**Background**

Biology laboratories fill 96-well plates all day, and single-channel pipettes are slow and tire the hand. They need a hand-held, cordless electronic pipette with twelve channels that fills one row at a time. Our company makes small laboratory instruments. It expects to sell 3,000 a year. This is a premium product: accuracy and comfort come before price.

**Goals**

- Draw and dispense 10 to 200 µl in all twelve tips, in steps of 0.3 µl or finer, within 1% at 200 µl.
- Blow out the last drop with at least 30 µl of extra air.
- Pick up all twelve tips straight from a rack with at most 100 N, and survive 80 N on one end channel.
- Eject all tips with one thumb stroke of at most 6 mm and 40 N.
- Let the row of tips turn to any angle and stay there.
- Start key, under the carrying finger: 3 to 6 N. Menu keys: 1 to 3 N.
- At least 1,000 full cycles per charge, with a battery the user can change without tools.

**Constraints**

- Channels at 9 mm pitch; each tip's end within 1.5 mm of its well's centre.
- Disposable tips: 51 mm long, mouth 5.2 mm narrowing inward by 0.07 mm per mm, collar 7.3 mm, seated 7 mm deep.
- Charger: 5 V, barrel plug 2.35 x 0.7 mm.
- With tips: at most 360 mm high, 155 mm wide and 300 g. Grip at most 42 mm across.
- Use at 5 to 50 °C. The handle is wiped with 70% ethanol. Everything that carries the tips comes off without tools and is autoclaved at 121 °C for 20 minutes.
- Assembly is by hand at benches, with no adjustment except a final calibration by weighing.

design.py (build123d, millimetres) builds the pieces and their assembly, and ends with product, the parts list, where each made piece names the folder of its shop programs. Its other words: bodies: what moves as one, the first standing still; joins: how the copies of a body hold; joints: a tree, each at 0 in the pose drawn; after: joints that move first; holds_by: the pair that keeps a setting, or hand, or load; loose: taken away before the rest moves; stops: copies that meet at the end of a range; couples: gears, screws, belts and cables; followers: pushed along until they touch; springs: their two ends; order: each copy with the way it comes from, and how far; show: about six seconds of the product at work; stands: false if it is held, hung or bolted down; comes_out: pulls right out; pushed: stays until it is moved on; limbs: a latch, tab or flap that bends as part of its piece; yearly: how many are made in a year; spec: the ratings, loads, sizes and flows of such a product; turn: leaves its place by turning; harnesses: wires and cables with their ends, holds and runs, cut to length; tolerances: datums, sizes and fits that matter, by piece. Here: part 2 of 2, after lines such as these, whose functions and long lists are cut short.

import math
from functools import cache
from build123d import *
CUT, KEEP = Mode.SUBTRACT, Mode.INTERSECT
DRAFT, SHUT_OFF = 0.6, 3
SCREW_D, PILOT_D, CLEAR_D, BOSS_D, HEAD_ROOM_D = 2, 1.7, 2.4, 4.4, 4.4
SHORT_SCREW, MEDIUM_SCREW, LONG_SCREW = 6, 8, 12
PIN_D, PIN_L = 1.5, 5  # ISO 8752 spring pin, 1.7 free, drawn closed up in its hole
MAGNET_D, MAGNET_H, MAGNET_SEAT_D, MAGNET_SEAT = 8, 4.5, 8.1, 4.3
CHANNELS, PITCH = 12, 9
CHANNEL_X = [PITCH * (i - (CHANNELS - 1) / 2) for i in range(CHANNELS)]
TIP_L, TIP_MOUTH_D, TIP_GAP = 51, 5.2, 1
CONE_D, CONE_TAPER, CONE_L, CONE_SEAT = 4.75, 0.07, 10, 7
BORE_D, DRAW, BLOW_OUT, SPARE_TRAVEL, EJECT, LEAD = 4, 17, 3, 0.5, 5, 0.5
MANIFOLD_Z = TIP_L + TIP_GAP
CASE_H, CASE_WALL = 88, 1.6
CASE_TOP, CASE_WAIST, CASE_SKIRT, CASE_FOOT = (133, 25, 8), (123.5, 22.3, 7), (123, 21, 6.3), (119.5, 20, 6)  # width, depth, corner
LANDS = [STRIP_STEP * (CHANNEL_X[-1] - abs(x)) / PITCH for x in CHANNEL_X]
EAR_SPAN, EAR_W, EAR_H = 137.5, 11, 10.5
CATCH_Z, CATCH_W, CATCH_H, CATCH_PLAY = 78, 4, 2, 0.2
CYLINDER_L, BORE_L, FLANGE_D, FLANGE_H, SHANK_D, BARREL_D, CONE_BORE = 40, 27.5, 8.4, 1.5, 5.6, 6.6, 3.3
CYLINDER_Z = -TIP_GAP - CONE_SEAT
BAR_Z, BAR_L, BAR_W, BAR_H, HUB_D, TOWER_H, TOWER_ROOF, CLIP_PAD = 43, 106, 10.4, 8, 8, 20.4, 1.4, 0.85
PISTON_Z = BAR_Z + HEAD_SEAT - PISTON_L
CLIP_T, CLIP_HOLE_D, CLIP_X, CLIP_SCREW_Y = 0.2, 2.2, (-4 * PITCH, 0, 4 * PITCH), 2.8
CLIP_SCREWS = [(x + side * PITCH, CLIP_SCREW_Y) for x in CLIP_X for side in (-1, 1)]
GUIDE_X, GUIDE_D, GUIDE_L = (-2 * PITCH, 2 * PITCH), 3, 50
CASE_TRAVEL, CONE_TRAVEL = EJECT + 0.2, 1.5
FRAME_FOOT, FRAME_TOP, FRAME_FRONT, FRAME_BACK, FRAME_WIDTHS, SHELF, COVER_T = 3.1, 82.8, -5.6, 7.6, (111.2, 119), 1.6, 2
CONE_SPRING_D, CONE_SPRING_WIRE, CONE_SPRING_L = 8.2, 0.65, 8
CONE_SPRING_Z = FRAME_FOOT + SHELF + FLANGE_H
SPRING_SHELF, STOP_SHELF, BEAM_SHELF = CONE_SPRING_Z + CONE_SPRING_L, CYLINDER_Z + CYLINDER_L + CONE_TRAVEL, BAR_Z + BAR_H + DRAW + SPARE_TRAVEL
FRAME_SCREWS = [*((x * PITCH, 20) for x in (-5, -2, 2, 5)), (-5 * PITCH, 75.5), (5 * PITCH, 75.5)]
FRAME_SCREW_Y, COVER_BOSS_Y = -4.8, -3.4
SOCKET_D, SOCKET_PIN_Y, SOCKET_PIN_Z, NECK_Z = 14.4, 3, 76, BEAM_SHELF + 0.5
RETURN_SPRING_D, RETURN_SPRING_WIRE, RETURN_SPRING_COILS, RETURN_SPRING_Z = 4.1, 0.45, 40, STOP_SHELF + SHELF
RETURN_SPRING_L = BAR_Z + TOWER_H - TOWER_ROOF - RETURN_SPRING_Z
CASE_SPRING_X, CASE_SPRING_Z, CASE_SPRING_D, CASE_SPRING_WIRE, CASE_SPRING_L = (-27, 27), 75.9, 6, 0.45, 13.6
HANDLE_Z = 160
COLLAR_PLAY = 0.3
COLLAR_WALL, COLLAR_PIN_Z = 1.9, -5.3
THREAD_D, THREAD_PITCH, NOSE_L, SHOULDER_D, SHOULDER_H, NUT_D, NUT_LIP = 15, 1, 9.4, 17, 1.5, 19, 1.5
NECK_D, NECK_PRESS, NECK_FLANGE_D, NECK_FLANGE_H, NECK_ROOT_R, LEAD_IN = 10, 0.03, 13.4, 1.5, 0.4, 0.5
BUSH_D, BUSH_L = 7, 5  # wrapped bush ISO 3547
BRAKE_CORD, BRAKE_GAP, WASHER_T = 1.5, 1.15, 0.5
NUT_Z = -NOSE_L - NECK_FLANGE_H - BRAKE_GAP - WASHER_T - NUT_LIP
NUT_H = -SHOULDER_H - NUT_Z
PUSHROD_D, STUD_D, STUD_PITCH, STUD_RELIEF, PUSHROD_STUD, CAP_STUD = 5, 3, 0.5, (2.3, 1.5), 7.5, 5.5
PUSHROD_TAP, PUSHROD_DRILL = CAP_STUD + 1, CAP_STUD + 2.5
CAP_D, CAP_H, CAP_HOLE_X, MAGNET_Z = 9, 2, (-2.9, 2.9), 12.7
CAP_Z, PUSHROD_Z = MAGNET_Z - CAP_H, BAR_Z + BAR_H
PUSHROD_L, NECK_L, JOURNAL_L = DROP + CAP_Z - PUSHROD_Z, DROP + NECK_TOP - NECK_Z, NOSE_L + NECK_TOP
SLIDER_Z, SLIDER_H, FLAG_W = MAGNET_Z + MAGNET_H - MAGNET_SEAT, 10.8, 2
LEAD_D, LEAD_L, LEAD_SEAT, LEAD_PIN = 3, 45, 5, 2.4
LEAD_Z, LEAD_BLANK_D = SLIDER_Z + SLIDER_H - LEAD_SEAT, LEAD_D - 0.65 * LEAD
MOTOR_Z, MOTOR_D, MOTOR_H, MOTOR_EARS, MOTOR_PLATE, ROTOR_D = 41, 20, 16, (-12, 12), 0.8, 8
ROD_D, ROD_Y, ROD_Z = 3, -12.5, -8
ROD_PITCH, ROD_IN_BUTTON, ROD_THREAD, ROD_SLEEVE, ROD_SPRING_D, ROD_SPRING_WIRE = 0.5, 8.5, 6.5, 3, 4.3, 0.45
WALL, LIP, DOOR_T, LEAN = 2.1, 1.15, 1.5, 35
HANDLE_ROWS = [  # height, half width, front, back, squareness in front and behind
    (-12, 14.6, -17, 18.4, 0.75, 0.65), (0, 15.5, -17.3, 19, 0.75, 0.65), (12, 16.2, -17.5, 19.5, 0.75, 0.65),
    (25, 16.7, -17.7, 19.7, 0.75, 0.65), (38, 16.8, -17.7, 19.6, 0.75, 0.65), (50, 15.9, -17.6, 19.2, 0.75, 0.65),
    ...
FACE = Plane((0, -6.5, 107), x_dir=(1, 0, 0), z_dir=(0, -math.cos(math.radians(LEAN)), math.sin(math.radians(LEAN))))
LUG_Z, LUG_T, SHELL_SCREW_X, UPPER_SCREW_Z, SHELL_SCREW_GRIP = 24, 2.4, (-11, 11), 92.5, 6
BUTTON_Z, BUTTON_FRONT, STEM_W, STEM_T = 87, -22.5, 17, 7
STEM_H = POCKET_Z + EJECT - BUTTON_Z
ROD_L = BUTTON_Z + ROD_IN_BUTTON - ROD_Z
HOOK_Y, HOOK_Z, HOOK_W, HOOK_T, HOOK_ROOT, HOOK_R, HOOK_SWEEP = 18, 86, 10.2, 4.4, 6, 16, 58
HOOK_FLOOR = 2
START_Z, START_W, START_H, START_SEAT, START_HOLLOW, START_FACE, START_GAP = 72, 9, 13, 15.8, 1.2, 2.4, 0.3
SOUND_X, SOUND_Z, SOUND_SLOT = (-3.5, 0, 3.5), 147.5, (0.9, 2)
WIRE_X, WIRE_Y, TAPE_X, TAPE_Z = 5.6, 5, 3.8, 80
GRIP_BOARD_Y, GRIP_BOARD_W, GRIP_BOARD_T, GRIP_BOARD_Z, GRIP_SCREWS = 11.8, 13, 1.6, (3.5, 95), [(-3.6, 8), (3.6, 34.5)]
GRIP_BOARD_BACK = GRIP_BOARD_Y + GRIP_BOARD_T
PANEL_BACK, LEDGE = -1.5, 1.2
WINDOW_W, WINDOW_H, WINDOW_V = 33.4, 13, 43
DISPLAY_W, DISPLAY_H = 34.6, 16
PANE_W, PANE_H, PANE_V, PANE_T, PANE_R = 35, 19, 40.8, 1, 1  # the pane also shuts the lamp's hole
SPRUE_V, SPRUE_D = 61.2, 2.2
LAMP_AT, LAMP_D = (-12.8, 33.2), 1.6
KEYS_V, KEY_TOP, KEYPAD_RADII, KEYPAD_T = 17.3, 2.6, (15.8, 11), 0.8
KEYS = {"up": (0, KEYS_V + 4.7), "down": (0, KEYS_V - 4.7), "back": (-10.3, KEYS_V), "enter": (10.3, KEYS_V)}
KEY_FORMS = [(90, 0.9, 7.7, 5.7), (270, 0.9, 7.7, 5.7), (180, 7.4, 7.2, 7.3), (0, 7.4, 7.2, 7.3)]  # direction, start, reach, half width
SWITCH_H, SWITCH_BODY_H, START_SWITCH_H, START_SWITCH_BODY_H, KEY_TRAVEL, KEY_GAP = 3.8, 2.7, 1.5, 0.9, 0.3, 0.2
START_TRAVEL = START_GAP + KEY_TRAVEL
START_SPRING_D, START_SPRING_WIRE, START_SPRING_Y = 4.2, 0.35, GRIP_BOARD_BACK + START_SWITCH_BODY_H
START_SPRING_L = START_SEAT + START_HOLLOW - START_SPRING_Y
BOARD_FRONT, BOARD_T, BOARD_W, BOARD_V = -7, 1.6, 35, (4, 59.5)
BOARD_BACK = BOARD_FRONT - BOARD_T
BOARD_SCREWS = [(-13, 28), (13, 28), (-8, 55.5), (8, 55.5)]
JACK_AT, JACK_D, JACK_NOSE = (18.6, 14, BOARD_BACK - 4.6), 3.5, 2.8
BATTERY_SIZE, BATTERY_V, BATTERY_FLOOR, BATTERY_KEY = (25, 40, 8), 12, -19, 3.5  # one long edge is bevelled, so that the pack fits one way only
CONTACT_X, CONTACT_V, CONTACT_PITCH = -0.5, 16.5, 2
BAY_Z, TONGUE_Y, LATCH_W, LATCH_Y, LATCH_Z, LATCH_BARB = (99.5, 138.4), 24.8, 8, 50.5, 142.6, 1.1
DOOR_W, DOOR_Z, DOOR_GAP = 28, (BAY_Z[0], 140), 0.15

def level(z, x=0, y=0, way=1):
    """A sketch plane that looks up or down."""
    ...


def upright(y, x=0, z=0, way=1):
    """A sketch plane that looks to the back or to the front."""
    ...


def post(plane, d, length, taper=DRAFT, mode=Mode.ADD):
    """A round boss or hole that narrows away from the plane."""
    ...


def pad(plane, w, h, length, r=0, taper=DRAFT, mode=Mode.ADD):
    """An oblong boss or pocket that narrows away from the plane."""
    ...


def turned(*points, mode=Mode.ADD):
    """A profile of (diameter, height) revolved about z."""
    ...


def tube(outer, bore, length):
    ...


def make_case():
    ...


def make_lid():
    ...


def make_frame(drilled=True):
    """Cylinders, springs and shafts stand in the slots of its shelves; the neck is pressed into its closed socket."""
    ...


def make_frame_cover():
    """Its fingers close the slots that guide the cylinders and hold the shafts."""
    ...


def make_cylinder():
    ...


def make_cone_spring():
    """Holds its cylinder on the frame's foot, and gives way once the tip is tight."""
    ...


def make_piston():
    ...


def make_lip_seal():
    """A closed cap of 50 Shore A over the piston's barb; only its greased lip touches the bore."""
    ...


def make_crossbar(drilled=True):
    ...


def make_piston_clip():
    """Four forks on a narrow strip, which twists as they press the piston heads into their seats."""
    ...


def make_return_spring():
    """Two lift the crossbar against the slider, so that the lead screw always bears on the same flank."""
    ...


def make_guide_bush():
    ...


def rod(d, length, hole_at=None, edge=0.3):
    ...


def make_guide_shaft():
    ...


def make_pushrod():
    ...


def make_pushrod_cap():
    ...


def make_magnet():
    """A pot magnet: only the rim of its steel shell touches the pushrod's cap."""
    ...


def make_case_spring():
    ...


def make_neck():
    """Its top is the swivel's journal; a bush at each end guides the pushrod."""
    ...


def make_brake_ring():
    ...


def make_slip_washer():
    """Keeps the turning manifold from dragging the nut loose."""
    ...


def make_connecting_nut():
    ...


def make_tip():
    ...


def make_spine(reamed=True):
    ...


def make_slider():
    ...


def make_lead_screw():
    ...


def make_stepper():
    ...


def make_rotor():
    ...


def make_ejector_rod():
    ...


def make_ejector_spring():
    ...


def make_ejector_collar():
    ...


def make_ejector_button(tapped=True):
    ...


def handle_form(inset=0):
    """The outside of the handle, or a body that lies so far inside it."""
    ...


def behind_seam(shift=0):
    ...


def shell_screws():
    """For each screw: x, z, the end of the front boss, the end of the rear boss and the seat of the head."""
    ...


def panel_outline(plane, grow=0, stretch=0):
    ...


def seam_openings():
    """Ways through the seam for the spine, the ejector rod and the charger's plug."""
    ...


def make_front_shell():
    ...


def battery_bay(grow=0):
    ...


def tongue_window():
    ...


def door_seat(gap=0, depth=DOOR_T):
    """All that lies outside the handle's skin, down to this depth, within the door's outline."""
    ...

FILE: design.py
def back_openings():
    """Latch notch, sound holes, screw holes, the hook's socket, and the windows for battery contacts and start button."""
    contacts = FACE.from_local_coords((CONTACT_X, CONTACT_V, BATTERY_FLOOR + 0.75))
    with BuildPart() as p:
        pad(upright(LATCH_Y - 8, z=LATCH_Z - 2.85), LATCH_W - 0.6, 5, 15, taper=-SHUT_OFF)
        pad(upright(LATCH_Y + 1.6, z=LATCH_Z), LATCH_W - 2, 2.8, 4, taper=-SHUT_OFF)  # for a fingernail over the sunk tab
        pad(upright(contacts.Y - 4, contacts.X, contacts.Z), 3 * CONTACT_PITCH + 0.6, 2.8, 8, taper=-SHUT_OFF)
        for x in SOUND_X:
            pad(upright(LATCH_Y - 1.5, x, SOUND_Z), *SOUND_SLOT, 6, taper=-SHUT_OFF)
        for x, z, _, end, seat in shell_screws():
            post(upright(end, x, z), CLEAR_D, 10, taper=-1)
            post(upright(seat, x, z), HEAD_ROOM_D, 20, taper=-1)
        pad(upright(HOOK_Y, z=HOOK_Z), HOOK_W + 0.04, HOOK_T + 0.04, 8, HOOK_T / 2, taper=-DRAFT)
        post(upright(HOOK_Y, z=HOOK_Z, way=-1), CLEAR_D, HOOK_FLOOR, taper=0)
        pad(upright(START_SEAT - 0.5, z=START_Z), START_W + 0.4, START_H + 0.4, 8, 4.2, taper=-DRAFT)
    return p.part


def make_rear_shell():
    with BuildPart() as inside:
        add(battery_bay(1.5))
        add(tongue_window(), mode=CUT)
        pad(upright(LATCH_Y, z=LATCH_Z - 0.5), LATCH_W + 3, 5, 5, taper=0)
        for x, z, _, end, seat in shell_screws():
            post(upright(end, x, z), BOSS_D + 0.4, 10, taper=-1)
            pad(upright(seat - 1.6, x + math.copysign(3, x), z), HEAD_ROOM_D + 8.6, HEAD_ROOM_D + 2.6, 20, 3, taper=-1)
        pad(upright(HOOK_Y - HOOK_FLOOR, z=HOOK_Z), HOOK_W + 3, HOOK_T + 3, 9, 3, taper=-DRAFT)
        pad(upright(START_SEAT, z=START_Z), START_W - 2, START_H + 4, 5, 1, taper=0)
        add(handle_form(LIP), mode=KEEP)
    with BuildPart() as p:
        add(handle_form())
        add(behind_seam(), mode=KEEP)
        with BuildPart(mode=CUT):  # rebate for the lip
            add(handle_form(LIP - 0.1))
            add(behind_seam(1.4), mode=CUT)
        add(handle_form(WALL), mode=CUT)
        add(inside.part)
        pad(upright(HOOK_Y + 0.6, z=HOOK_Z), HOOK_W + 2.9, HOOK_T + 2.9, HOOK_ROOT - 0.8, 3.5, taper=1)  # collar round the hook's root
        add([battery_bay(), back_openings(), seam_openings()], mode=CUT)
        add(door_seat(), mode=CUT)
    return p.part


def door_tab(y, z):
    """The width of the door's tongue or latch, which narrows inward from here."""
    with BuildPart() as p:
        pad(upright(y, z=z, way=-1), LATCH_W, 12, 13, taper=SHUT_OFF)
    return p.part


def make_battery_door():
    with BuildPart() as ribs:  # they keep the battery in its bay
        for x in (-7, 7):
            pad(upright(20, x, sum(BAY_Z) / 2 - 2), 0.9, 28, 35, taper=-DRAFT)
        split(bisect_by=FACE.offset(BATTERY_FLOOR - BATTERY_SIZE[2] - 0.25), keep=Keep.BOTTOM)
        with BuildPart():  # tongue
            with BuildSketch(Plane.YZ), Locations((TONGUE_Y - CATCH_PLAY, DOOR_Z[0] + DOOR_GAP - 0.05)):
                Polygon((-1.3, -1.4), (0, -1.4), (0, 0), (7, 0.1), (7, 1.6), (-1.3, 1.4), align=None)
            extrude(amount=LATCH_W, both=True)
            add(door_tab(TONGUE_Y + 7, DOOR_Z[0]), mode=KEEP)
        add(handle_form(LIP - 0.1), mode=KEEP)
    with BuildPart() as p:
        add(door_seat(DOOR_GAP))
        add(handle_form(), mode=KEEP)
        add(ribs.part)
        with BuildPart():  # folded latch with barb and thumb tab
            with BuildSketch(Plane.YZ), Locations((LATCH_Y - CATCH_PLAY, LATCH_Z - 0.1)):
                Polygon((-7.3, -3.4), (2.2, -3.6), (2.2, -2.6), (-6, -2.4), (-6, -1.2), (3.3, -1.05), (3.3, -0.05),
                        (0, 0), (0, LATCH_BARB), (-0.5, LATCH_BARB), (-3.2, 0), (-7.3, -0.15), align=None)
            extrude(amount=LATCH_W, both=True)
            add(door_tab(LATCH_Y + 5, LATCH_Z), mode=KEEP)
    return p.part


def make_finger_hook():
    with BuildPart() as p:
        with BuildSketch(upright(0)):
            SlotOverall(HOOK_W, HOOK_T)
        extrude(amount=HOOK_ROOT)
        bend = Axis((0, HOOK_ROOT, -HOOK_R), (-1, 0, 0))
        revolve(p.faces().sort_by(Axis.Y)[-1], bend, HOOK_SWEEP)
        end = Plane(Pos(bend.position) * Rot(-HOOK_SWEEP, 0, 0) * Pos(0, 0, HOOK_R) * upright(0).location)
        with BuildSketch(end):
            SlotOverall(HOOK_W, HOOK_T)
            split(bisect_by=Plane.YZ)
        revolve(axis=Axis(end.origin, -end.y_dir), revolution_arc=180)
        post(upright(0), PILOT_D, MEDIUM_SCREW - HOOK_FLOOR + 0.8, taper=0, mode=CUT)
    return p.part


def make_start_button():
    """Sunk below the grip's back: a finger that wraps the grip bridges it, and only a fingertip works it."""
    with BuildPart() as p:
        pad(level(-1), START_W, START_H, START_FACE + 1, 4)
        fillet(p.edges().group_by(Axis.Z)[-1], 1)
        pad(level(-1), START_W - 4, START_H + 3.4, 1, 1, taper=0)
        pad(level(-1), START_W - 2.4, START_H - 2.4, START_HOLLOW + 1, 2.8, mode=CUT)
        post(level(GRIP_BOARD_BACK + START_SWITCH_H + START_GAP - START_SEAT), 2.2, 2.2, taper=-DRAFT)
    return p.part


def make_start_spring():
    return tube(START_SPRING_D, START_SPRING_D - 2 * START_SPRING_WIRE, START_SPRING_L)


def key_outlines(plane, grow=0):
    with BuildSketch(plane) as s:
        for turn, start, reach, half in KEY_FORMS:
            with BuildSketch(mode=Mode.PRIVATE) as key:
                with BuildLine():
                    a, b, tip = start - grow, half + grow, reach + 2 * grow
                    shoulder = 0.9 if turn % 180 else 0.45
                    curve = Bezier((a, -b), (a + tip * 4 / 3, -b * shoulder), (a + tip * 4 / 3, b * shoulder), (a, b))
                    Line(curve @ 1, curve @ 0)
                make_face()
                fillet(key.vertices(), 0.5 + grow)
            with Locations(Location((0, KEYS_V), turn)):
                add(key.sketch)
    return s.sketch


def make_face_panel():
    with BuildPart() as p:
        extrude(panel_outline(level(PANEL_BACK)), 6, dir=(0, 0, 1))
        add(FACE.location.inverse() * handle_form(), mode=KEEP)
        pad(level(PANEL_BACK, y=WINDOW_V), WINDOW_W, WINDOW_H, 6, 0.5, taper=-DRAFT, mode=CUT)
        pad(level(PANEL_BACK, y=PANE_V), PANE_W + 0.3, PANE_H + 0.3, PANE_T, 0.6, taper=0, mode=CUT)
        post(level(PANEL_BACK, *LAMP_AT), LAMP_D, 6, taper=0, mode=CUT)
        extrude(key_outlines(level(PANEL_BACK), 0.15), 6, dir=(0, 0, 1), mode=CUT)
        with BuildSketch(level(PANEL_BACK, y=KEYS_V)):  # seat of the keypad
            Ellipse(KEYPAD_RADII[0] + 0.1, KEYPAD_RADII[1] + 0.1)
        extrude(amount=KEYPAD_T, mode=CUT)
        for at in BOARD_SCREWS:
            post(level(BOARD_FRONT, *at), BOSS_D, PANEL_BACK - BOARD_FRONT, taper=-DRAFT)
            post(level(BOARD_FRONT, *at), PILOT_D + 0.05, PANEL_BACK - BOARD_FRONT, mode=CUT)
        post(level(BOARD_FRONT, y=SPRUE_V), SPRUE_D, PANEL_BACK - BOARD_FRONT, taper=-DRAFT)  # takes the gate
    return p.part


def make_window():
    with BuildPart() as p:
        with BuildSketch():
            RectangleRounded(PANE_W, PANE_H, PANE_R)
        extrude(amount=PANE_T)
    return p.part


def make_keypad():
    with BuildPart() as p:
        extrude(key_outlines(level(PANEL_BACK)), 6, dir=(0, 0, 1))
        split(bisect_by=level(KEY_TOP, y=KEYS_V).rotated((4, 0, 0)), keep=Keep.BOTTOM)
        fillet([e for f in p.faces().sort_by(Axis.Z)[-4:] for e in f.edges()], 0.4)
        with BuildSketch(level(PANEL_BACK, y=KEYS_V)):  # web, feet and plungers
            Ellipse(*KEYPAD_RADII)
        extrude(amount=KEYPAD_T)
        for x in (-7, 7):
            for v in (-8.6, 8.6):
                post(level(PANEL_BACK, x, KEYS_V + v, -1), 2, PANEL_BACK - BOARD_FRONT, taper=2)
        for at in KEYS.values():
            post(level(PANEL_BACK, *at, -1), 3, PANEL_BACK - BOARD_FRONT - SWITCH_H - KEY_GAP, taper=2)
    return p.part


def make_main_board():
    with BuildPart() as p:
        with BuildSketch():
            with Locations((0, sum(BOARD_V) / 2)):
                RectangleRounded(BOARD_W, BOARD_V[1] - BOARD_V[0], 5)
            with Locations(*BOARD_SCREWS):
                Circle(CLEAR_D / 2, mode=CUT)
        extrude(amount=BOARD_T)
    return p.part


def make_grip_board():
    with BuildPart() as p:
        with BuildSketch():
            with Locations((0, sum(GRIP_BOARD_Z) / 2)):
                RectangleRounded(GRIP_BOARD_W, GRIP_BOARD_Z[1] - GRIP_BOARD_Z[0], 2)
            with Locations(*GRIP_SCREWS):
                Circle(CLEAR_D / 2, mode=CUT)
        extrude(amount=GRIP_BOARD_T)
    return p.part


def make_battery_connector():  # its plungers are drawn pressed in 0.9 by the pack, and three tails go through the board
    with BuildPart() as p:
        pad(Plane.XY, 3 * CONTACT_PITCH, 2.2, 7, taper=0)
        for x in (-CONTACT_PITCH, 0, CONTACT_PITCH):
            post(level(0, x), 1.5, 9.4, taper=0)
            post(level(0, x), 1, BOARD_BACK - BATTERY_FLOOR, taper=0)
    return p.part


def make_display():  # four pins go through the board
    with BuildPart() as p:
        pad(Plane.XY, DISPLAY_W, DISPLAY_H, 5, taper=0)
    return p.part


def make_battery():
    with BuildPart() as p:
        Box(*BATTERY_SIZE, align=(Align.CENTER, Align.MIN, Align.MAX))
        toward_key = Axis((0, 0, 0), (1, 0, 1))
        fillet(p.edges().filter_by(Axis.Y).sort_by(toward_key)[:-1], 1.5)
        chamfer(p.edges().filter_by(Axis.Y).sort_by(toward_key)[-1], BATTERY_KEY)
    return p.part


def make_charge_jack():  # two pins go through the board
    with BuildPart() as p:
        pad(level(BOARD_BACK - JACK_AT[2], -4.5, way=-1), 9, 5, 7, taper=0)
        mouth = Plane((JACK_NOSE, 0, 0), z_dir=(-1, 0, 0))
        post(mouth, JACK_D, JACK_NOSE, taper=0)
        post(mouth, 2.6, 9, taper=0, mode=CUT)  # barrel plug 2.35 x 0.7
        post(mouth.offset(1), 0.65, 8.5, taper=0)
    return p.part


def make_switch(width=4.5, height=SWITCH_BODY_H):
    with BuildPart() as p:
        pad(Plane.XY, width, width, height, taper=0)
        post(level(0.3), 2.6, height, taper=0, mode=CUT)
    return p.part


def make_switch_stem(height=SWITCH_H):
    with BuildPart() as p:
        post(level(height, way=-1), 2.5, height - 0.3 - KEY_TRAVEL, taper=0)
    return p.part


def make_screw(length=SHORT_SCREW):
    with BuildPart() as p:
        turned((0, -length), (0.4, -length), (SCREW_D, 1.6 - length), (SCREW_D, 0), (3.8, 0), (3.8, 0.95), (2.6, 1.65), (0, 1.65))
        for w, h in ((2, 0.5), (0.5, 2)):
            pad(level(0.7), w, h, 1, taper=0, mode=CUT)
    return p.part


def make_cross_pin():
    with BuildPart() as p:
        add(rod(PIN_D, PIN_L, edge=0.15))
        Hole(PIN_D / 2 - 0.3)
        pad(level(0, PIN_D / 2), PIN_D, 0.2, PIN_L, taper=0, mode=CUT)
    return p.part


MANIFOLD, HANDLE = Pos(0, 0, MANIFOLD_Z), Pos(0, 0, HANDLE_Z)
HEAD = HANDLE * FACE.location
BACKWARD, FORWARD, OVER = Rot(-90, 0, 0), Rot(90, 0, 0), Rot(0, 180, 0)

if __name__ == "__main__":
    cylinder, cone_spring, piston, seal, tip = make_cylinder(), make_cone_spring(), make_piston(), make_lip_seal(), make_tip()
    clip, bush, shaft, case_spring = make_piston_clip(), make_guide_bush(), make_guide_shaft(), make_case_spring()
    screw, medium_screw, long_screw, pin = make_screw(), make_screw(MEDIUM_SCREW), make_screw(LONG_SCREW), make_cross_pin()
    switch, stem = make_switch(), make_switch_stem()
    switches, start_switch = [HEAD * Pos(*at, BOARD_FRONT) for at in KEYS.values()], HANDLE * Pos(0, GRIP_BOARD_BACK, START_Z) * BACKWARD
    assembly = Compound(children=[
        HANDLE * make_front_shell(),  # Front shell-1
        HANDLE * make_rear_shell(),  # Rear shell-1
        *[HANDLE * Pos(x, seat, z) * BACKWARD * long_screw for x, z, *_, seat in shell_screws()[:4]],  # Shell screw
        *[HANDLE * Pos(x, seat, z) * BACKWARD * medium_screw for x, z, *_, seat in shell_screws()[4:]],  # Crown screw
        HANDLE * make_battery_door(),  # Battery door-1
        HANDLE * Pos(0, HOOK_Y, HOOK_Z) * make_finger_hook(),  # Finger hook-1
        HANDLE * Pos(0, HOOK_Y - HOOK_FLOOR, HOOK_Z) * FORWARD * medium_screw,  # Hook screw-1
        HANDLE * Pos(0, START_SEAT, START_Z) * BACKWARD * make_start_button(),  # Start button-1
        HANDLE * Pos(0, START_SPRING_Y, START_Z) * BACKWARD * make_start_spring(),  # Start spring-1
        HEAD * make_face_panel(),  # Face panel-1
        HEAD * Pos(0, PANE_V, PANEL_BACK) * make_window(),  # Window-1
        HEAD * make_keypad(),  # Keypad-1
        HEAD * Pos(0, 0, BOARD_FRONT) * OVER * make_main_board(),  # Main board-1
        HEAD * Pos(0, WINDOW_V, BOARD_FRONT) * make_display(),  # Display-1
        HEAD * Pos(JACK_AT) * make_charge_jack(),  # Charge jack-1
        HEAD * Pos(0, BATTERY_V, BATTERY_FLOOR) * make_battery(),  # Battery-1
        HEAD * Pos(CONTACT_X, CONTACT_V, BOARD_BACK) * OVER * make_battery_connector(),  # Battery connector-1
        *[at * switch for at in switches],  # Switch
        *[at * stem for at in switches],  # Switch stem
        start_switch * make_switch(5.2, START_SWITCH_BODY_H),  # Start switch-1
        start_switch * make_switch_stem(START_SWITCH_H),  # Start switch stem-1
        *[HEAD * Pos(*at, BOARD_BACK) * OVER * screw for at in BOARD_SCREWS],  # Board screw
        HANDLE * Pos(0, GRIP_BOARD_BACK, 0) * FORWARD * make_grip_board(),  # Grip board-1
        *[HANDLE * Pos(x, GRIP_BOARD_BACK, z) * BACKWARD * screw for x, z in GRIP_SCREWS],  # Board screw
        HANDLE * make_spine(),  # Spine-1
        HANDLE * Pos(0, 0, MOTOR_Z) * make_stepper(),  # Stepper motor-1
        HANDLE * Pos(0, 0, MOTOR_Z) * make_rotor(),  # Rotor nut-1
        *[HANDLE * Pos(x, 0, MOTOR_Z + MOTOR_PLATE) * screw for x in MOTOR_EARS],  # Motor screw
        HANDLE * Pos(0, 0, LEAD_Z) * Rot(0, 0, 90) * make_lead_screw(),  # Lead screw-1
        HANDLE * Pos(0, 0, SLIDER_Z) * make_slider(),  # Slider-1
        HANDLE * Pos(-PIN_L / 2, 0, LEAD_Z + LEAD_PIN) * Rot(0, 90, 0) * pin,  # Cross pin-1
        HANDLE * Pos(0, 0, MAGNET_Z) * make_magnet(),  # Magnet-1
        HANDLE * Pos(0, 0, BUTTON_Z) * make_ejector_button(),  # Ejector button-1
        HANDLE * Pos(0, ROD_Y, ROD_Z) * make_ejector_rod(),  # Ejector rod-1
        HANDLE * Pos(0, ROD_Y, MOTOR_Z) * make_ejector_spring(),  # Ejector spring-1
        HANDLE * make_ejector_collar(),  # Ejector collar-1
        HANDLE * Pos(0, ROD_Y - PIN_L / 2, COLLAR_PIN_Z) * BACKWARD * pin,  # Cross pin-2
        HANDLE * Pos(0, 0, NUT_Z) * make_connecting_nut(),  # Connecting nut-1
        HANDLE * Pos(0, 0, NUT_Z + NUT_LIP) * make_slip_washer(),  # Slip washer-1
        HANDLE * Pos(0, 0, NUT_Z + NUT_LIP + WASHER_T + BRAKE_GAP / 2) * make_brake_ring(),  # Brake ring-1
        HANDLE * Pos(0, 0, CAP_Z) * make_pushrod_cap(),  # Pushrod cap-1
        MANIFOLD * Pos(0, 0, PUSHROD_Z) * make_pushrod(),  # Pushrod-1
        MANIFOLD * Pos(0, 0, NECK_Z) * make_neck(),  # Neck-1
        *[MANIFOLD * Pos(0, 0, NECK_Z + z) * bush for z in (0, NECK_L - BUSH_L)],  # Guide bush
        *[MANIFOLD * Rot(0, 0, turn) * Pos(0, SOCKET_PIN_Y, SOCKET_PIN_Z) * BACKWARD * pin for turn in (0, 180)],  # Neck pin
        MANIFOLD * make_frame(),  # Frame-1
        MANIFOLD * make_frame_cover(),  # Frame cover-1
        *[MANIFOLD * Pos(x, FRAME_SCREW_Y, z) * FORWARD * long_screw for x, z in FRAME_SCREWS],  # Frame screw
        MANIFOLD * Pos(0, 0, BAR_Z) * make_crossbar(),  # Crossbar-1
        *[MANIFOLD * Pos(x, 0, STOP_SHELF) * shaft for x in GUIDE_X],  # Guide shaft
        MANIFOLD * Pos(GUIDE_X[0], 0, RETURN_SPRING_Z) * make_return_spring(),  # Short return spring-1
        MANIFOLD * Pos(GUIDE_X[1], 0, RETURN_SPRING_Z) * make_return_spring(),  # Long return spring-1
        *[MANIFOLD * Pos(x, 0, BAR_Z - CLIP_PAD - CLIP_T) * clip for x in CLIP_X],  # Piston clip
        *[MANIFOLD * Pos(x, y, BAR_Z - CLIP_PAD - CLIP_T) * OVER * screw for x, y in CLIP_SCREWS],  # Clip screw
        *[MANIFOLD * Pos(x, 0, PISTON_Z) * piston for x in CHANNEL_X],  # Piston
        *[MANIFOLD * Pos(x, 0, PISTON_Z) * seal for x in CHANNEL_X],  # Lip seal
        *[MANIFOLD * Pos(x, 0, CYLINDER_Z) * cylinder for x in CHANNEL_X],  # Cylinder
        *[MANIFOLD * Pos(x, 0, CONE_SPRING_Z) * cone_spring for x in CHANNEL_X],  # Cone spring
        *[MANIFOLD * Pos(x, 0, CASE_SPRING_Z) * case_spring for x in CASE_SPRING_X],  # Case spring
        MANIFOLD * make_case(),  # Case-1
        MANIFOLD * Pos(0, 0, CASE_H) * make_lid(),  # Lid-1
        *[Pos(x, 0, 0) * tip for x in CHANNEL_X],  # Tip
    ])


def copies(name, count):
    return [f"{name}-{i + 1}" for i in range(count)]


def made(name, material, finish, **more):
    return {name: {"folder": name.lower().replace(" ", "_"), "material": material, "finish": finish, **more}}


def thread(male, d, pitch, start, end, y=0):
    return {"male": male, "d": d, "pitch": pitch, "from": [0, y, start], "to": [0, y, end]}


def put(names, way, travel):
    return {"put": [names] if isinstance(names, str) else names, "from": list(way), "travel": travel}


def spot(frame, *at):
    return list((frame * Pos(*at)).position)


def key_limb(name, turn, start, reach, half):
    """A key tips on the keypad's web until its switch is down."""
    frame, root = Location((0, KEYS_V), turn), start - 0.3
    corners = spot(frame, root, -half - 0.2, BOARD_FRONT + SWITCH_H - 0.1), spot(frame, start + reach + 0.2, half + 0.2, 2 * KEY_TOP)
    lever = math.dist(KEYS[name], (0, KEYS_V)) - root
    return {"name": f"{name} key", "of": "Keypad-1", "box": [list(map(end, *corners)) for end in (min, max)], "at": spot(HEAD * frame, root, 0, PANEL_BACK + KEYPAD_T / 2),
            "axis": list((HEAD * frame).y_axis.direction), "range": [0, math.degrees((KEY_GAP + KEY_TRAVEL) / (lever + 1.25))]}


def coil(name, fixed, moving, x, z, length):
    """An upright spring in the manifold."""
    return {"copy": name, "from": [fixed, spot(MANIFOLD, x, 0, z)], "to": [moving, spot(MANIFOLD, x, 0, z + length)]}


def tape(side):
    """Holds a harness on the grip board, away from the lead screw and the shells' bosses."""
    return {"tape": {"by": "tape", "on": "Grip board-1", "at": spot(HANDLE, side * TAPE_X, GRIP_BOARD_Y - 1.2, TAPE_Z), "along": UP}}


def wire_way(side):
    return [spot(HANDLE, side * WIRE_X, WIRE_Y + 2, UPPER_SCREW_Z), spot(HEAD, side * (WIRE_X + 1), 8, BOARD_BACK - 3)]


def wires(end, size, amps, **colours):
    return [[net, f"{end}.{i + 1}", f"main.{i + 1}", f"{size} {colour}", amps] for i, (net, colour) in enumerate(colours.items())]


def act(name, joint, grip, at, by, *curve):
    return {"act": name, "joint": joint, "from": curve[0][0], "to": curve[-1][0], "grip": grip, "at": at, "hold": "Front shell-1", "by": by, "curve": curve, "source": "worked"}


UP, DOWN, BACK, FRONT = (0, 0, 1), (0, 0, -1), (0, 1, 0), (0, -1, 0)
OUT, IN = list(FACE.z_dir), list(-FACE.z_dir)
WHITE, BLUE, BLACK, STEEL = "#e9e9ec plastic", "#4450a8 plastic", "#1d1d20 plastic", "stainless steel"
SHORT, MEDIUM, LONG = [{"bought": f"TAPPING {SCREW_D}x{length}", "material": STEEL} for length in (SHORT_SCREW, MEDIUM_SCREW, LONG_SCREW)]
SPRING_PIN = {"bought": f"slotted spring pin ISO 8752, {PIN_D} x {PIN_L}", "material": STEEL}
MOTOR = "linear stepper motor 20 mm, non-captive, rotor nut M3, 24 steps, 3.3 V 2 W, 35 N"
SWITCH, START_SWITCH = "tactile switch 4.5 x 4.5 x 3.8, 1.6 N", "tactile switch 5.2 x 5.2 x 1.5, 2.6 N"
EACH = range(1, CHANNELS + 1)
RETURN_SPRINGS = ["Short return spring-1", "Long return spring-1"]  # unequal, so that the pushrod keeps to one side of its bushes and the bar cannot rock
KEY_LIMBS = [key_limb(name, *form) for name, form in zip(KEYS, KEY_FORMS)]
KEY_TIP = KEY_LIMBS[0]["range"][1]
TIP_FITS = [[f"Tip-{i}", f"Cylinder-{i}"] for i in EACH]
BRAKE = ["Brake ring-1", "Slip washer-1"]
STRIP_FIRST = COLLAR_PLAY + TIP_GAP
NUT_OFF = 360 * (NOSE_L - SHOULDER_H) / THREAD_PITCH

product = {
    "name": "Electronic 12-channel pipette",
    "yearly": 3000,
    "stands": False,
    "pieces": {
        **made("Front shell", "ABS", WHITE),
        **made("Rear shell", "ABS", WHITE),
        **made("Battery door", "ABS", WHITE),
        **made("Finger hook", "PBT-GF30", "#cfd1d6 plastic"),
        **made("Start button", "ABS", BLUE),
        **made("Start spring", "stainless steel 304", STEEL),
        **made("Face panel", "PC", BLACK),
        **made("Window", "PC", "clear"),
        **made("Keypad", "silicone", "#606064 rubber"),
        **made("Main board", "FR4", "green plastic"),
        **made("Grip board", "FR4", "green plastic"),
        **made("Spine", "PBT-GF30", WHITE, threads=[thread(True, THREAD_D, THREAD_PITCH, -NOSE_L, -SHOULDER_H)]),
        **made("Lead screw", "stainless steel 304", STEEL, threads=[thread(True, LEAD_D, LEAD, LEAD_SEAT + LEAD, LEAD_L)]),
        **made("Slider", "PA6", WHITE),
        **made("Ejector button", "ABS", BLUE, threads=[thread(False, ROD_D, ROD_PITCH, ROD_SLEEVE, ROD_IN_BUTTON + 1, ROD_Y)]),
        **made("Ejector rod", "stainless steel 304", STEEL, threads=[thread(True, ROD_D, ROD_PITCH, ROD_L - ROD_THREAD, ROD_L)]),
        **made("Ejector spring", "stainless steel 304", STEEL),
        **made("Ejector collar", "ABS", "#ecc81c plastic"),
        **made("Connecting nut", "PVDF", WHITE, threads=[thread(False, THREAD_D, THREAD_PITCH, NUT_H, -NOSE_L - NUT_Z - 0.5)]),
        **made("Neck", "stainless steel 303", STEEL),
        **made("Pushrod cap", "stainless steel 430", STEEL, threads=[thread(True, STUD_D, STUD_PITCH, -CAP_STUD, -STUD_RELIEF[1])]),
        **made("Pushrod", "stainless steel 303", STEEL, threads=[thread(True, STUD_D, STUD_PITCH, -PUSHROD_STUD, -STUD_RELIEF[1]), thread(False, STUD_D, STUD_PITCH, PUSHROD_L, PUSHROD_L - PUSHROD_TAP)]),
        **made("Frame", "PP-GF30", "grey plastic"),
        **made("Frame cover", "PP-GF30", "grey plastic"),
        **made("Crossbar", "PPS-GF40", BLACK, threads=[thread(False, STUD_D, STUD_PITCH, BAR_H, 0)]),
        **made("Short return spring", "stainless steel 304", STEEL),
        **made("Long return spring", "stainless steel 304", STEEL),
        **made("Cone spring", "stainless steel 304", STEEL),
        **made("Piston clip", "stainless spring steel 301", STEEL, flexible=True),
        **made("Piston", "PEI", "#c98a2b plastic"),
        **made("Lip seal", "rubber EPDM", "black rubber"),
        **made("Cylinder", "PP medical", "#b9bab4 plastic"),
        **made("Case spring", "stainless steel 304", STEEL),
        **made("Case", "PP", WHITE),
        **made("Lid", "PP", WHITE),
        "Stepper motor": {"bought": MOTOR, "finish": "zinc steel", "grams": 24},
        "Rotor nut": {"bought": MOTOR, "finish": BLACK, "grams": 4, "threads": [thread(False, LEAD_D, LEAD, 0, MOTOR_H)]},
        "Display": {"bought": "LCD module 34.6 x 16 x 5, I2C, 3 V 0.01 W", "finish": "#7f8a78 plastic", "grams": 4},
        "Battery": {"bought": "lithium-ion battery pack 3.7 V 900 mAh, 25 x 40 x 8, keyed, with protection and thermistor", "finish": BLACK, "grams": 18},
        "Battery connector": {"bought": "spring-loaded battery connector, 3 contacts at 2 mm, 11.3 high, stroke 1.4, 2 A", "finish": "gold", "grams": 0.4},
        "Charge jack": {"bought": "DC jack 2.35 x 0.7, board mount, 5 V 1 A", "finish": BLACK, "grams": 0.6},
        "Switch": {"bought": SWITCH, "finish": STEEL, "grams": 0.1},
        "Switch stem": {"bought": SWITCH, "finish": BLACK, "grams": 0.02},
        "Start switch": {"bought": START_SWITCH, "finish": STEEL, "grams": 0.1},
        "Start switch stem": {"bought": START_SWITCH, "finish": BLACK, "grams": 0.01},
        "Magnet": {"bought": f"pot magnet {MAGNET_D} x {MAGNET_H}, neodymium in a steel shell, 13 N", "finish": "zinc steel", "grams": 1.7},
        "Guide bush": {"bought": f"wrapped bush ISO 3547, {PUSHROD_D} x {BUSH_D} x {BUSH_L}, PTFE-lined stainless", "finish": STEEL, "grams": 0.7},
        "Brake ring": {"bought": f"ORING {NECK_D}x{BRAKE_CORD}", "material": "rubber EPDM"},
        "Slip washer": {"bought": "PTFE washer 10.2 x 13.5 x 0.5", "material": "PTFE", "finish": WHITE},
        "Guide shaft": {"bought": f"ISO2338 {GUIDE_D}x{GUIDE_L}", "material": STEEL},
        "Cross pin": SPRING_PIN, "Neck pin": SPRING_PIN,
        "Shell screw": LONG, "Frame screw": LONG, "Crown screw": MEDIUM, "Hook screw": MEDIUM, "Board screw": SHORT, "Motor screw": SHORT, "Clip screw": SHORT,
        "Tip": {"bought": "pipette tip 200 ul", "material": "PP medical", "finish": "#d9d7a6 plastic", "grams": 0.35},
    },
    "bodies": {
        "handle": ["Front shell-1"],
        "rotor": ["Rotor nut-1"],
        "spindle": ["Lead screw-1", "Slider-1", "Cross pin-1", "Magnet-1"],
        "ejector": ["Ejector button-1", "Ejector rod-1", "Ejector collar-1", "Cross pin-2"],
        "start button": ["Start button-1"],
        **{f"{name} switch": [stem] for name, stem in zip(KEYS, copies("Switch stem", 4))},
        "start switch": ["Start switch stem-1"],
        "nut": ["Connecting nut-1", "Slip washer-1"],  # the washer is only captive, and slips on either face
        "manifold": ["Neck-1", "Brake ring-1", *copies("Guide bush", 2), *copies("Neck pin", 2), "Frame-1", "Frame cover-1", *copies("Frame screw", 6), *copies("Guide shaft", 2),
                     *RETURN_SPRINGS, *copies("Cone spring", CHANNELS), *copies("Case spring", 2)],
        "pistons": ["Crossbar-1", "Pushrod-1", "Pushrod cap-1", *copies("Piston clip", 3), *copies("Clip screw", 6), *copies("Piston", CHANNELS), *copies("Lip seal", CHANNELS)],
        **{f"cone {i}": [f"Cylinder-{i}"] for i in EACH},
        "case": ["Case-1", "Lid-1"],
        **{f"tip {i}": [f"Tip-{i}"] for i in EACH},
    },
    "joins": [
        ["Face panel-1", "Front shell-1", "glue"], ["Window-1", "Face panel-1", "glue"], ["Battery door-1", "Rear shell-1", "snap"],
        *[[name, "Main board-1", "solder"] for name in ("Display-1", "Charge jack-1", "Battery connector-1", *copies("Switch", 4))],
        ["Start switch-1", "Grip board-1", "solder"],
        ["Cross pin-1", "Lead screw-1", "press"], ["Magnet-1", "Slider-1", "glue"], ["Cross pin-2", "Ejector rod-1", "press"],
        ["Neck-1", "Frame-1", "press"], *[[name, "Neck-1", "press"] for name in (*copies("Guide bush", 2), *copies("Neck pin", 2))],
        ["Case-1", "Lid-1", "snap"],
    ],
    "joints": [
        {"name": "motor", "type": "hinge", "on": "handle", "moves": "rotor", "at": spot(HANDLE, 0, 0, MOTOR_Z), "axis": DOWN, "range": [-BLOW_OUT * 360 / LEAD, DRAW * 360 / LEAD]},
        {"name": "spindle", "type": "slide", "on": "handle", "moves": "spindle", "at": spot(HANDLE, 0, 0, SLIDER_Z), "axis": UP, "range": [-BLOW_OUT, DRAW]},
        {"name": "eject", "type": "slide", "on": "handle", "moves": "ejector", "at": spot(HANDLE, 0, ROD_Y, MOTOR_Z), "axis": DOWN, "range": [0, EJECT]},
        {"name": "start", "type": "slide", "on": "handle", "moves": "start button", "at": spot(HANDLE, 0, START_SEAT, START_Z), "axis": FRONT, "range": [0, START_TRAVEL]},
        {"name": "start switch", "type": "slide", "on": "handle", "moves": "start switch", "at": spot(HANDLE, 0, START_SEAT, START_Z), "axis": FRONT, "range": [0, KEY_TRAVEL]},
        *[{"name": f"{name} switch", "type": "slide", "on": "handle", "moves": f"{name} switch", "at": spot(HEAD, *at, BOARD_FRONT), "axis": IN, "range": [0, KEY_TRAVEL]} for name, at in KEYS.items()],
        {"name": "nut", "type": "screw", "on": "handle", "moves": "nut", "at": spot(HANDLE, 0, 0, NUT_Z), "axis": DOWN, "pitch": THREAD_PITCH, "range": [0, NUT_OFF], "comes_out": True},
        {"name": "swivel", "type": "hinge", "on": "nut", "moves": "manifold", "at": spot(HANDLE, 0, 0, NUT_Z), "axis": UP,  # the nut carries the manifold without turning it
         "holds_by": BRAKE},  # the ring presses, and the neck's flange rubs on the spine
        {"name": "pistons", "type": "slide", "on": "manifold", "moves": "pistons", "at": spot(MANIFOLD, 0, 0, BAR_Z), "axis": UP, "range": [-BLOW_OUT - SPARE_TRAVEL, DRAW + SPARE_TRAVEL]},
        {"name": "case", "type": "slide", "on": "manifold", "moves": "case", "at": spot(MANIFOLD, 0, 0, CASE_H), "axis": DOWN, "range": [0, CASE_TRAVEL]},
        *[{"name": f"cone {i}", "type": "slide", "on": "manifold", "moves": f"cone {i}", "at": spot(MANIFOLD, x, 0, FRAME_FOOT), "axis": UP, "range": [0, CONE_TRAVEL]} for i, x in zip(EACH, CHANNEL_X)],
        *[{"name": f"tip {i}", "type": "slide", "on": f"cone {i}", "moves": f"tip {i}", "at": [x, 0, TIP_L], "axis": DOWN, "range": [0, 2 * CONE_SEAT], "loose": True,
           "holds_by": fit} for i, x, fit in zip(EACH, CHANNEL_X, TIP_FITS)],
    ],
    "stops": [
        {"joint": "spindle", "at": DRAW, "between": ["Slider-1", "Stepper motor-1"]},
        {"joint": "spindle", "at": -BLOW_OUT, "between": ["Slider-1", "Spine-1"]},
        {"joint": "pistons", "at": DRAW + SPARE_TRAVEL, "between": ["Crossbar-1", "Frame-1"]},
        {"joint": "pistons", "at": -BLOW_OUT - SPARE_TRAVEL, "between": ["Pushrod cap-1", "Neck-1"]},
        *[{"joint": f"cone {i}", "at": at, "between": [f"Cylinder-{i}", "Frame-1"]} for i in EACH for at in (0, CONE_TRAVEL)],
        {"joint": "eject", "at": 0, "between": ["Ejector collar-1", "Front shell-1"]},
        {"joint": "eject", "at": EJECT, "between": ["Ejector button-1", "Front shell-1"]},
        {"joint": "case", "at": 0, "between": ["Case-1", "Frame-1"]},
        {"joint": "case", "at": CASE_TRAVEL, "between": ["Lid-1", "Frame-1"]},
        {"joint": "start", "at": 0, "between": ["Start button-1", "Rear shell-1"]},
        {"joint": "nut", "at": 0, "between": ["Connecting nut-1", "Spine-1"]},
    ],
    "couples": [{"follows": "spindle", "drive": "motor", "ratio": LEAD / 360, "between": ["Lead screw-1", "Rotor nut-1"]}],

    "followers": [
        {"joint": "pistons", "between": ["Pushrod cap-1", "Magnet-1"], "toward": 1},  # the springs lift with 4.3 to 12 N against 1.9 to 3.8 N of seal drag; the magnet adds 13 N for seals that stick
        {"joint": "case", "between": ["Lid-1", "Ejector collar-1"], "toward": -1},
        *[{"joint": f"{name} switch", "between": [f"Switch stem-{i + 1}", f"{name} key"], "toward": -1} for i, name in enumerate(KEYS)],
        {"joint": "start switch", "between": ["Start switch stem-1", "Start button-1"], "toward": -1},
        *[{"joint": f"tip {i}", "between": [f"Tip-{i}", "Case-1"], "pushed": True} for i in EACH],
    ],
    "limbs": KEY_LIMBS,  # the keys sink as well as tip
    "springs": [
        {"copy": "Start spring-1", "from": ["handle", spot(HANDLE, 0, START_SPRING_Y, START_Z)], "to": ["start button", spot(HANDLE, 0, START_SEAT + START_HOLLOW, START_Z)]},
        {"copy": "Ejector spring-1", "from": ["handle", spot(HANDLE, 0, ROD_Y, MOTOR_Z)], "to": ["ejector", spot(HANDLE, 0, ROD_Y, BUTTON_Z)]},
        *[coil(name, "manifold", "case", x, CASE_SPRING_Z, CASE_SPRING_L) for name, x in zip(copies("Case spring", 2), CASE_SPRING_X)],
        *[coil(name, "manifold", "pistons", x, RETURN_SPRING_Z, RETURN_SPRING_L) for name, x in zip(RETURN_SPRINGS, GUIDE_X)],
        *[coil(f"Cone spring-{i}", "manifold", f"cone {i}", x, SPRING_SHELF, -CONE_SPRING_L) for i, x in zip(EACH, CHANNEL_X)],
    ],
    "harnesses": [
        {"name": "Motor leads", "after": "@drive",
         "ends": {"motor": {"on": "Stepper motor-1", "by": "lead", "at": spot(HANDLE, -WIRE_X, WIRE_Y, MOTOR_Z + MOTOR_H), "out": UP, "row": [1, 0, 0], "pitch": 1},
                  "main": {"board": "Main board-1", "ref": "J2"}},
         "holds": tape(-1), "runs": [["motor", 27, "tape", 45, *wire_way(-1), "main"]],
         "wires": wires("motor", "AWG28", 0.3, A1="black", A2="brown", B2="orange", B1="yellow")},
        {"name": "Grip lead", "after": "@drive",
         "ends": {"grip": {"board": "Grip board-1", "ref": "J1"}, "main": {"board": "Main board-1", "ref": "J3"}},
         "holds": tape(1), "runs": [["grip", 15, "tape", 45, *wire_way(1), "main"]],
         "wires": wires("grip", "AWG30", 0.02, **{"+3V0": "red"}, BEAM="white", HOME="green", START="blue", GND="black")},
    ],
    "order": [
        {"put": ["Front shell-1"]},
        {"group": "panel", "steps": [{"put": ["Face panel-1"]}, put("Window-1", IN, 15), put("Keypad-1", IN, 15)]},
        put("@panel", OUT, 20),
        {"group": "board", "steps": [
            {"put": ["Main board-1"]}, put("Display-1", OUT, 10), *[put([f"Switch-{i}", f"Switch stem-{i}"], OUT, 10) for i in range(1, 5)],
            put(["Charge jack-1", "Battery connector-1"], IN, 10)]},
        put("@board", IN, 40),
        put(copies("Board screw", 4), IN, 30),
        {"group": "drive", "steps": [
            {"put": ["Spine-1"]},
            {"group": "spindle", "steps": [{"put": ["Slider-1"]}, put("Magnet-1", DOWN, 10), put("Lead screw-1", UP, 15), put("Cross pin-1", (-1, 0, 0), 12),
                                           put(["Stepper motor-1", "Rotor nut-1"], UP, 30)]},  # spun onto the lead screw
            put("@spindle", UP, 40),
            put(copies("Motor screw", 2), UP, 30),
            {"group": "grip board", "steps": [{"put": ["Grip board-1"]}, put(["Start switch-1", "Start switch stem-1"], BACK, 10)]},
            put("@grip board", BACK, 15),
            put(["Board screw-5", "Board screw-6"], BACK, 15)]},
        put("@drive", BACK, 50),
        put("Start spring-1", BACK, 10),
        {"group": "back", "steps": [{"put": ["Rear shell-1"]}, put("Finger hook-1", BACK, 20), put("Hook screw-1", FRONT, 30), put("Start button-1", FRONT, 30)]},
        put("@back", BACK, 60),
        put([*copies("Shell screw", 4), *copies("Crown screw", 2)], BACK, 40),
        put("Ejector rod-1", DOWN, 115),
        put("Ejector spring-1", UP, 70),
        put("Ejector button-1", UP, 30),  # the rod is screwed up into it, and the pinned collar then locks the rod
        put("Ejector collar-1", DOWN, 20),
        put("Cross pin-2", FRONT, 12),
        put("Battery-1", BACK, 30),
        {"put": ["Battery door-1"], "turn": {"at": spot(HANDLE, 0, TONGUE_Y, BAY_Z[0]), "axis": [1, 0, 0], "angle": -15}, "path": [[0, 2, 2.5], [0, 30, 0]]},
        {"group": "manifold", "steps": [
            {"put": ["Frame-1"]},
            put(copies("Case spring", 2), UP, 15),
            {"group": "neck", "steps": [{"put": ["Neck-1"]}, put("Guide bush-1", DOWN, 10), put("Guide bush-2", UP, 10), put("Brake ring-1", DOWN, 35),
                                        put("Slip washer-1", DOWN, 35), put("Connecting nut-1", DOWN, 45), put("Lid-1", DOWN, 35)]},
            put("@neck", UP, 25),
            put("Neck pin-1", BACK, 15),
            put("Neck pin-2", FRONT, 15),
            {"group": "pumps", "steps": [
                {"put": ["Crossbar-1"]}, put(copies("Piston", CHANNELS), DOWN, 10), put(copies("Piston clip", 3), BACK, 12), put(copies("Clip screw", 6), DOWN, 40),
                put(copies("Lip seal", CHANNELS), DOWN, 8), put(RETURN_SPRINGS, DOWN, 60), put(copies("Guide shaft", 2), UP, 35),
                put(copies("Cone spring", CHANNELS), DOWN, 15), put(copies("Cylinder", CHANNELS), DOWN, 30)]},
            put("@pumps", FRONT, 25),  # a comb holds the springs short until they are in their slots
            put("Frame cover-1", FRONT, 20),
            put(copies("Frame screw", 6), FRONT, 20),
            {"group": "pushrod", "steps": [{"put": ["Pushrod-1"]}, put("Pushrod cap-1", UP, 15)]},
            put("@pushrod", UP, 80),  # screwed home to its shoulder
            put("Case-1", DOWN, 100)]},
        put("@manifold", DOWN, 35),  # drawn home by its nut
        put(copies("Tip", CHANNELS), DOWN, 15),
    ],
    "show": [
        {"move": {"up key": KEY_TIP}, "seconds": 0.2},
        {"move": {"up key": 0, "start": START_TRAVEL}, "seconds": 0.3},
        {"move": {"start": 0, "motor": 16 * 360 / LEAD}, "seconds": 1.3},
        {"move": {"swivel": 60}, "seconds": 1},
        {"move": {"motor": -BLOW_OUT * 360 / LEAD}, "seconds": 1.3},
        {"move": {"swivel": 0, "motor": 0}, "seconds": 1},
        {"move": {"eject": STRIP_FIRST}, "seconds": 0.3},
        {"move": {"eject": EJECT, **{f"tip {i}": EJECT - STRIP_FIRST - land for i, land in zip(EACH, LANDS)}}, "seconds": 0.6},
        {"move": {"eject": 0, **{f"tip {i}": 2 * CONE_SEAT for i in EACH}}, "seconds": 0.7},
    ],
    "tolerances": {"together": [["Frame", "Neck"]]},
    "spec": {
        "size": [EAR_SPAN, None, HANDLE_Z + HANDLE_ROWS[-1][0]], "grams": 315, "volts": 3.7, "watts": 2.2,
        "mates": [["Cylinder-1", "tip cone 200"], ["Tip-1", "tip 200"], ["Case-1", "pitch 9"]],
        "wetted": copies("Tip", CHANNELS), "meets": ["water", "ethanol", "autoclave"], "range_c": [5, 50],  # only the manifold is autoclaved
        "work": [{"drive": "motor", "by": "motor", "out": "spindle", "travel": DRAW + BLOW_OUT, "newtons": 18, "rated": 11},
                 {"drive": "eject", "by": "finger", "out": "case", "travel": EJECT - COLLAR_PLAY, "newtons": 19}],
        "loads": [{"joint": "eject", "newtons": 45}, *[{"on": "Frame-1", "newtons": 80, "way": UP, "at": spot(MANIFOLD, x, 0, SPRING_SHELF)} for x in (CHANNEL_X[-1], 0)]],
        "flows": [{"of": "air", "bar": 0.05, "in": [CHANNEL_X[0], 0, 1], "out": spot(MANIFOLD, CHANNEL_X[0], 0, CYLINDER_Z + CYLINDER_L - BORE_L), "bore": 0.4}],  # one of twelve
        "acts": [
            {"act": "lift", "mate": "hand", "grip": "Front shell-1", "at": spot(HANDLE, 0, 0, MOTOR_Z), "by": ["weight"], "curve": [[0, 3.1], [100, 3.1]], "source": "worked"},
            act("undo the connecting nut", "nut", "Connecting nut-1", spot(HANDLE, NUT_D / 2, 0, NUT_Z + NUT_H / 2), [BRAKE, ["Connecting nut-1", "Spine-1"]], [0, 150], [5, 55], [110, 10], [NUT_OFF, 10]),
            act("key press", "up key", "Keypad-1", spot(HEAD, *KEYS["up"], KEY_TOP), ["Switch-1", "Keypad-1"], [0, 0], [2.1, 0.2], [4.3, 2], [4.8, 1.3], [KEY_TIP, 2.4]),
            act("turn the manifold", "swivel", "Case-1", spot(MANIFOLD, CASE_TOP[0] / 2, 0, CATCH_Z), [BRAKE, ["Neck-1", "Spine-1"]], [0, 0], [2, 80], [90, 65]),
            act("tip on", "tip 1", "Tip-1", [CHANNEL_X[0], 0, TIP_L - CONE_L / 2], TIP_FITS[:1], [2 * CONE_SEAT, 0], [0.6, 0], [0, 6.6]),
            act("press the cone home in the rack", "cone 1", "Tip-1", [CHANNEL_X[0], 0, TIP_L - CONE_L / 2], ["Cone spring-1", ["Lip seal-1", "Cylinder-1"]], [0, 5.8], [0.7, 6.6]),
            act("key press to draw and dispense", "start", "Start button-1", spot(HANDLE, 0, START_SEAT + START_FACE, START_Z), ["Start spring-1", "Start switch-1"],
                [0, 1.5], [START_GAP, 1.8], [0.5, 4.7], [0.55, 3.6], [START_TRAVEL, 4.8]),
            act("tip eject", "eject", "Ejector button-1", spot(HANDLE, 0, BUTTON_FRONT + 5, BUTTON_Z + STEM_H + 4.6), ["Ejector spring-1", *copies("Case spring", 2), *TIP_FITS],
                [0, 1.5], [COLLAR_PLAY, 1.6], [0.4, 4.4], [STRIP_FIRST, 5.1], [1.4, 16], [1.6, 21], [2.8, 22], [3.4, 6.6], [EJECT, 7.7]),
            {"act": "plug in the charger", "mate": "barrel plug 2.35 x 0.7", "grip": "Charge jack-1", "at": spot(HEAD, *JACK_AT), "hold": "Front shell-1",
             "by": ["contact spring of the jack"], "curve": [[0, 0], [3, 6], [7, 4]], "source": "worked"},
        ],
    },
}
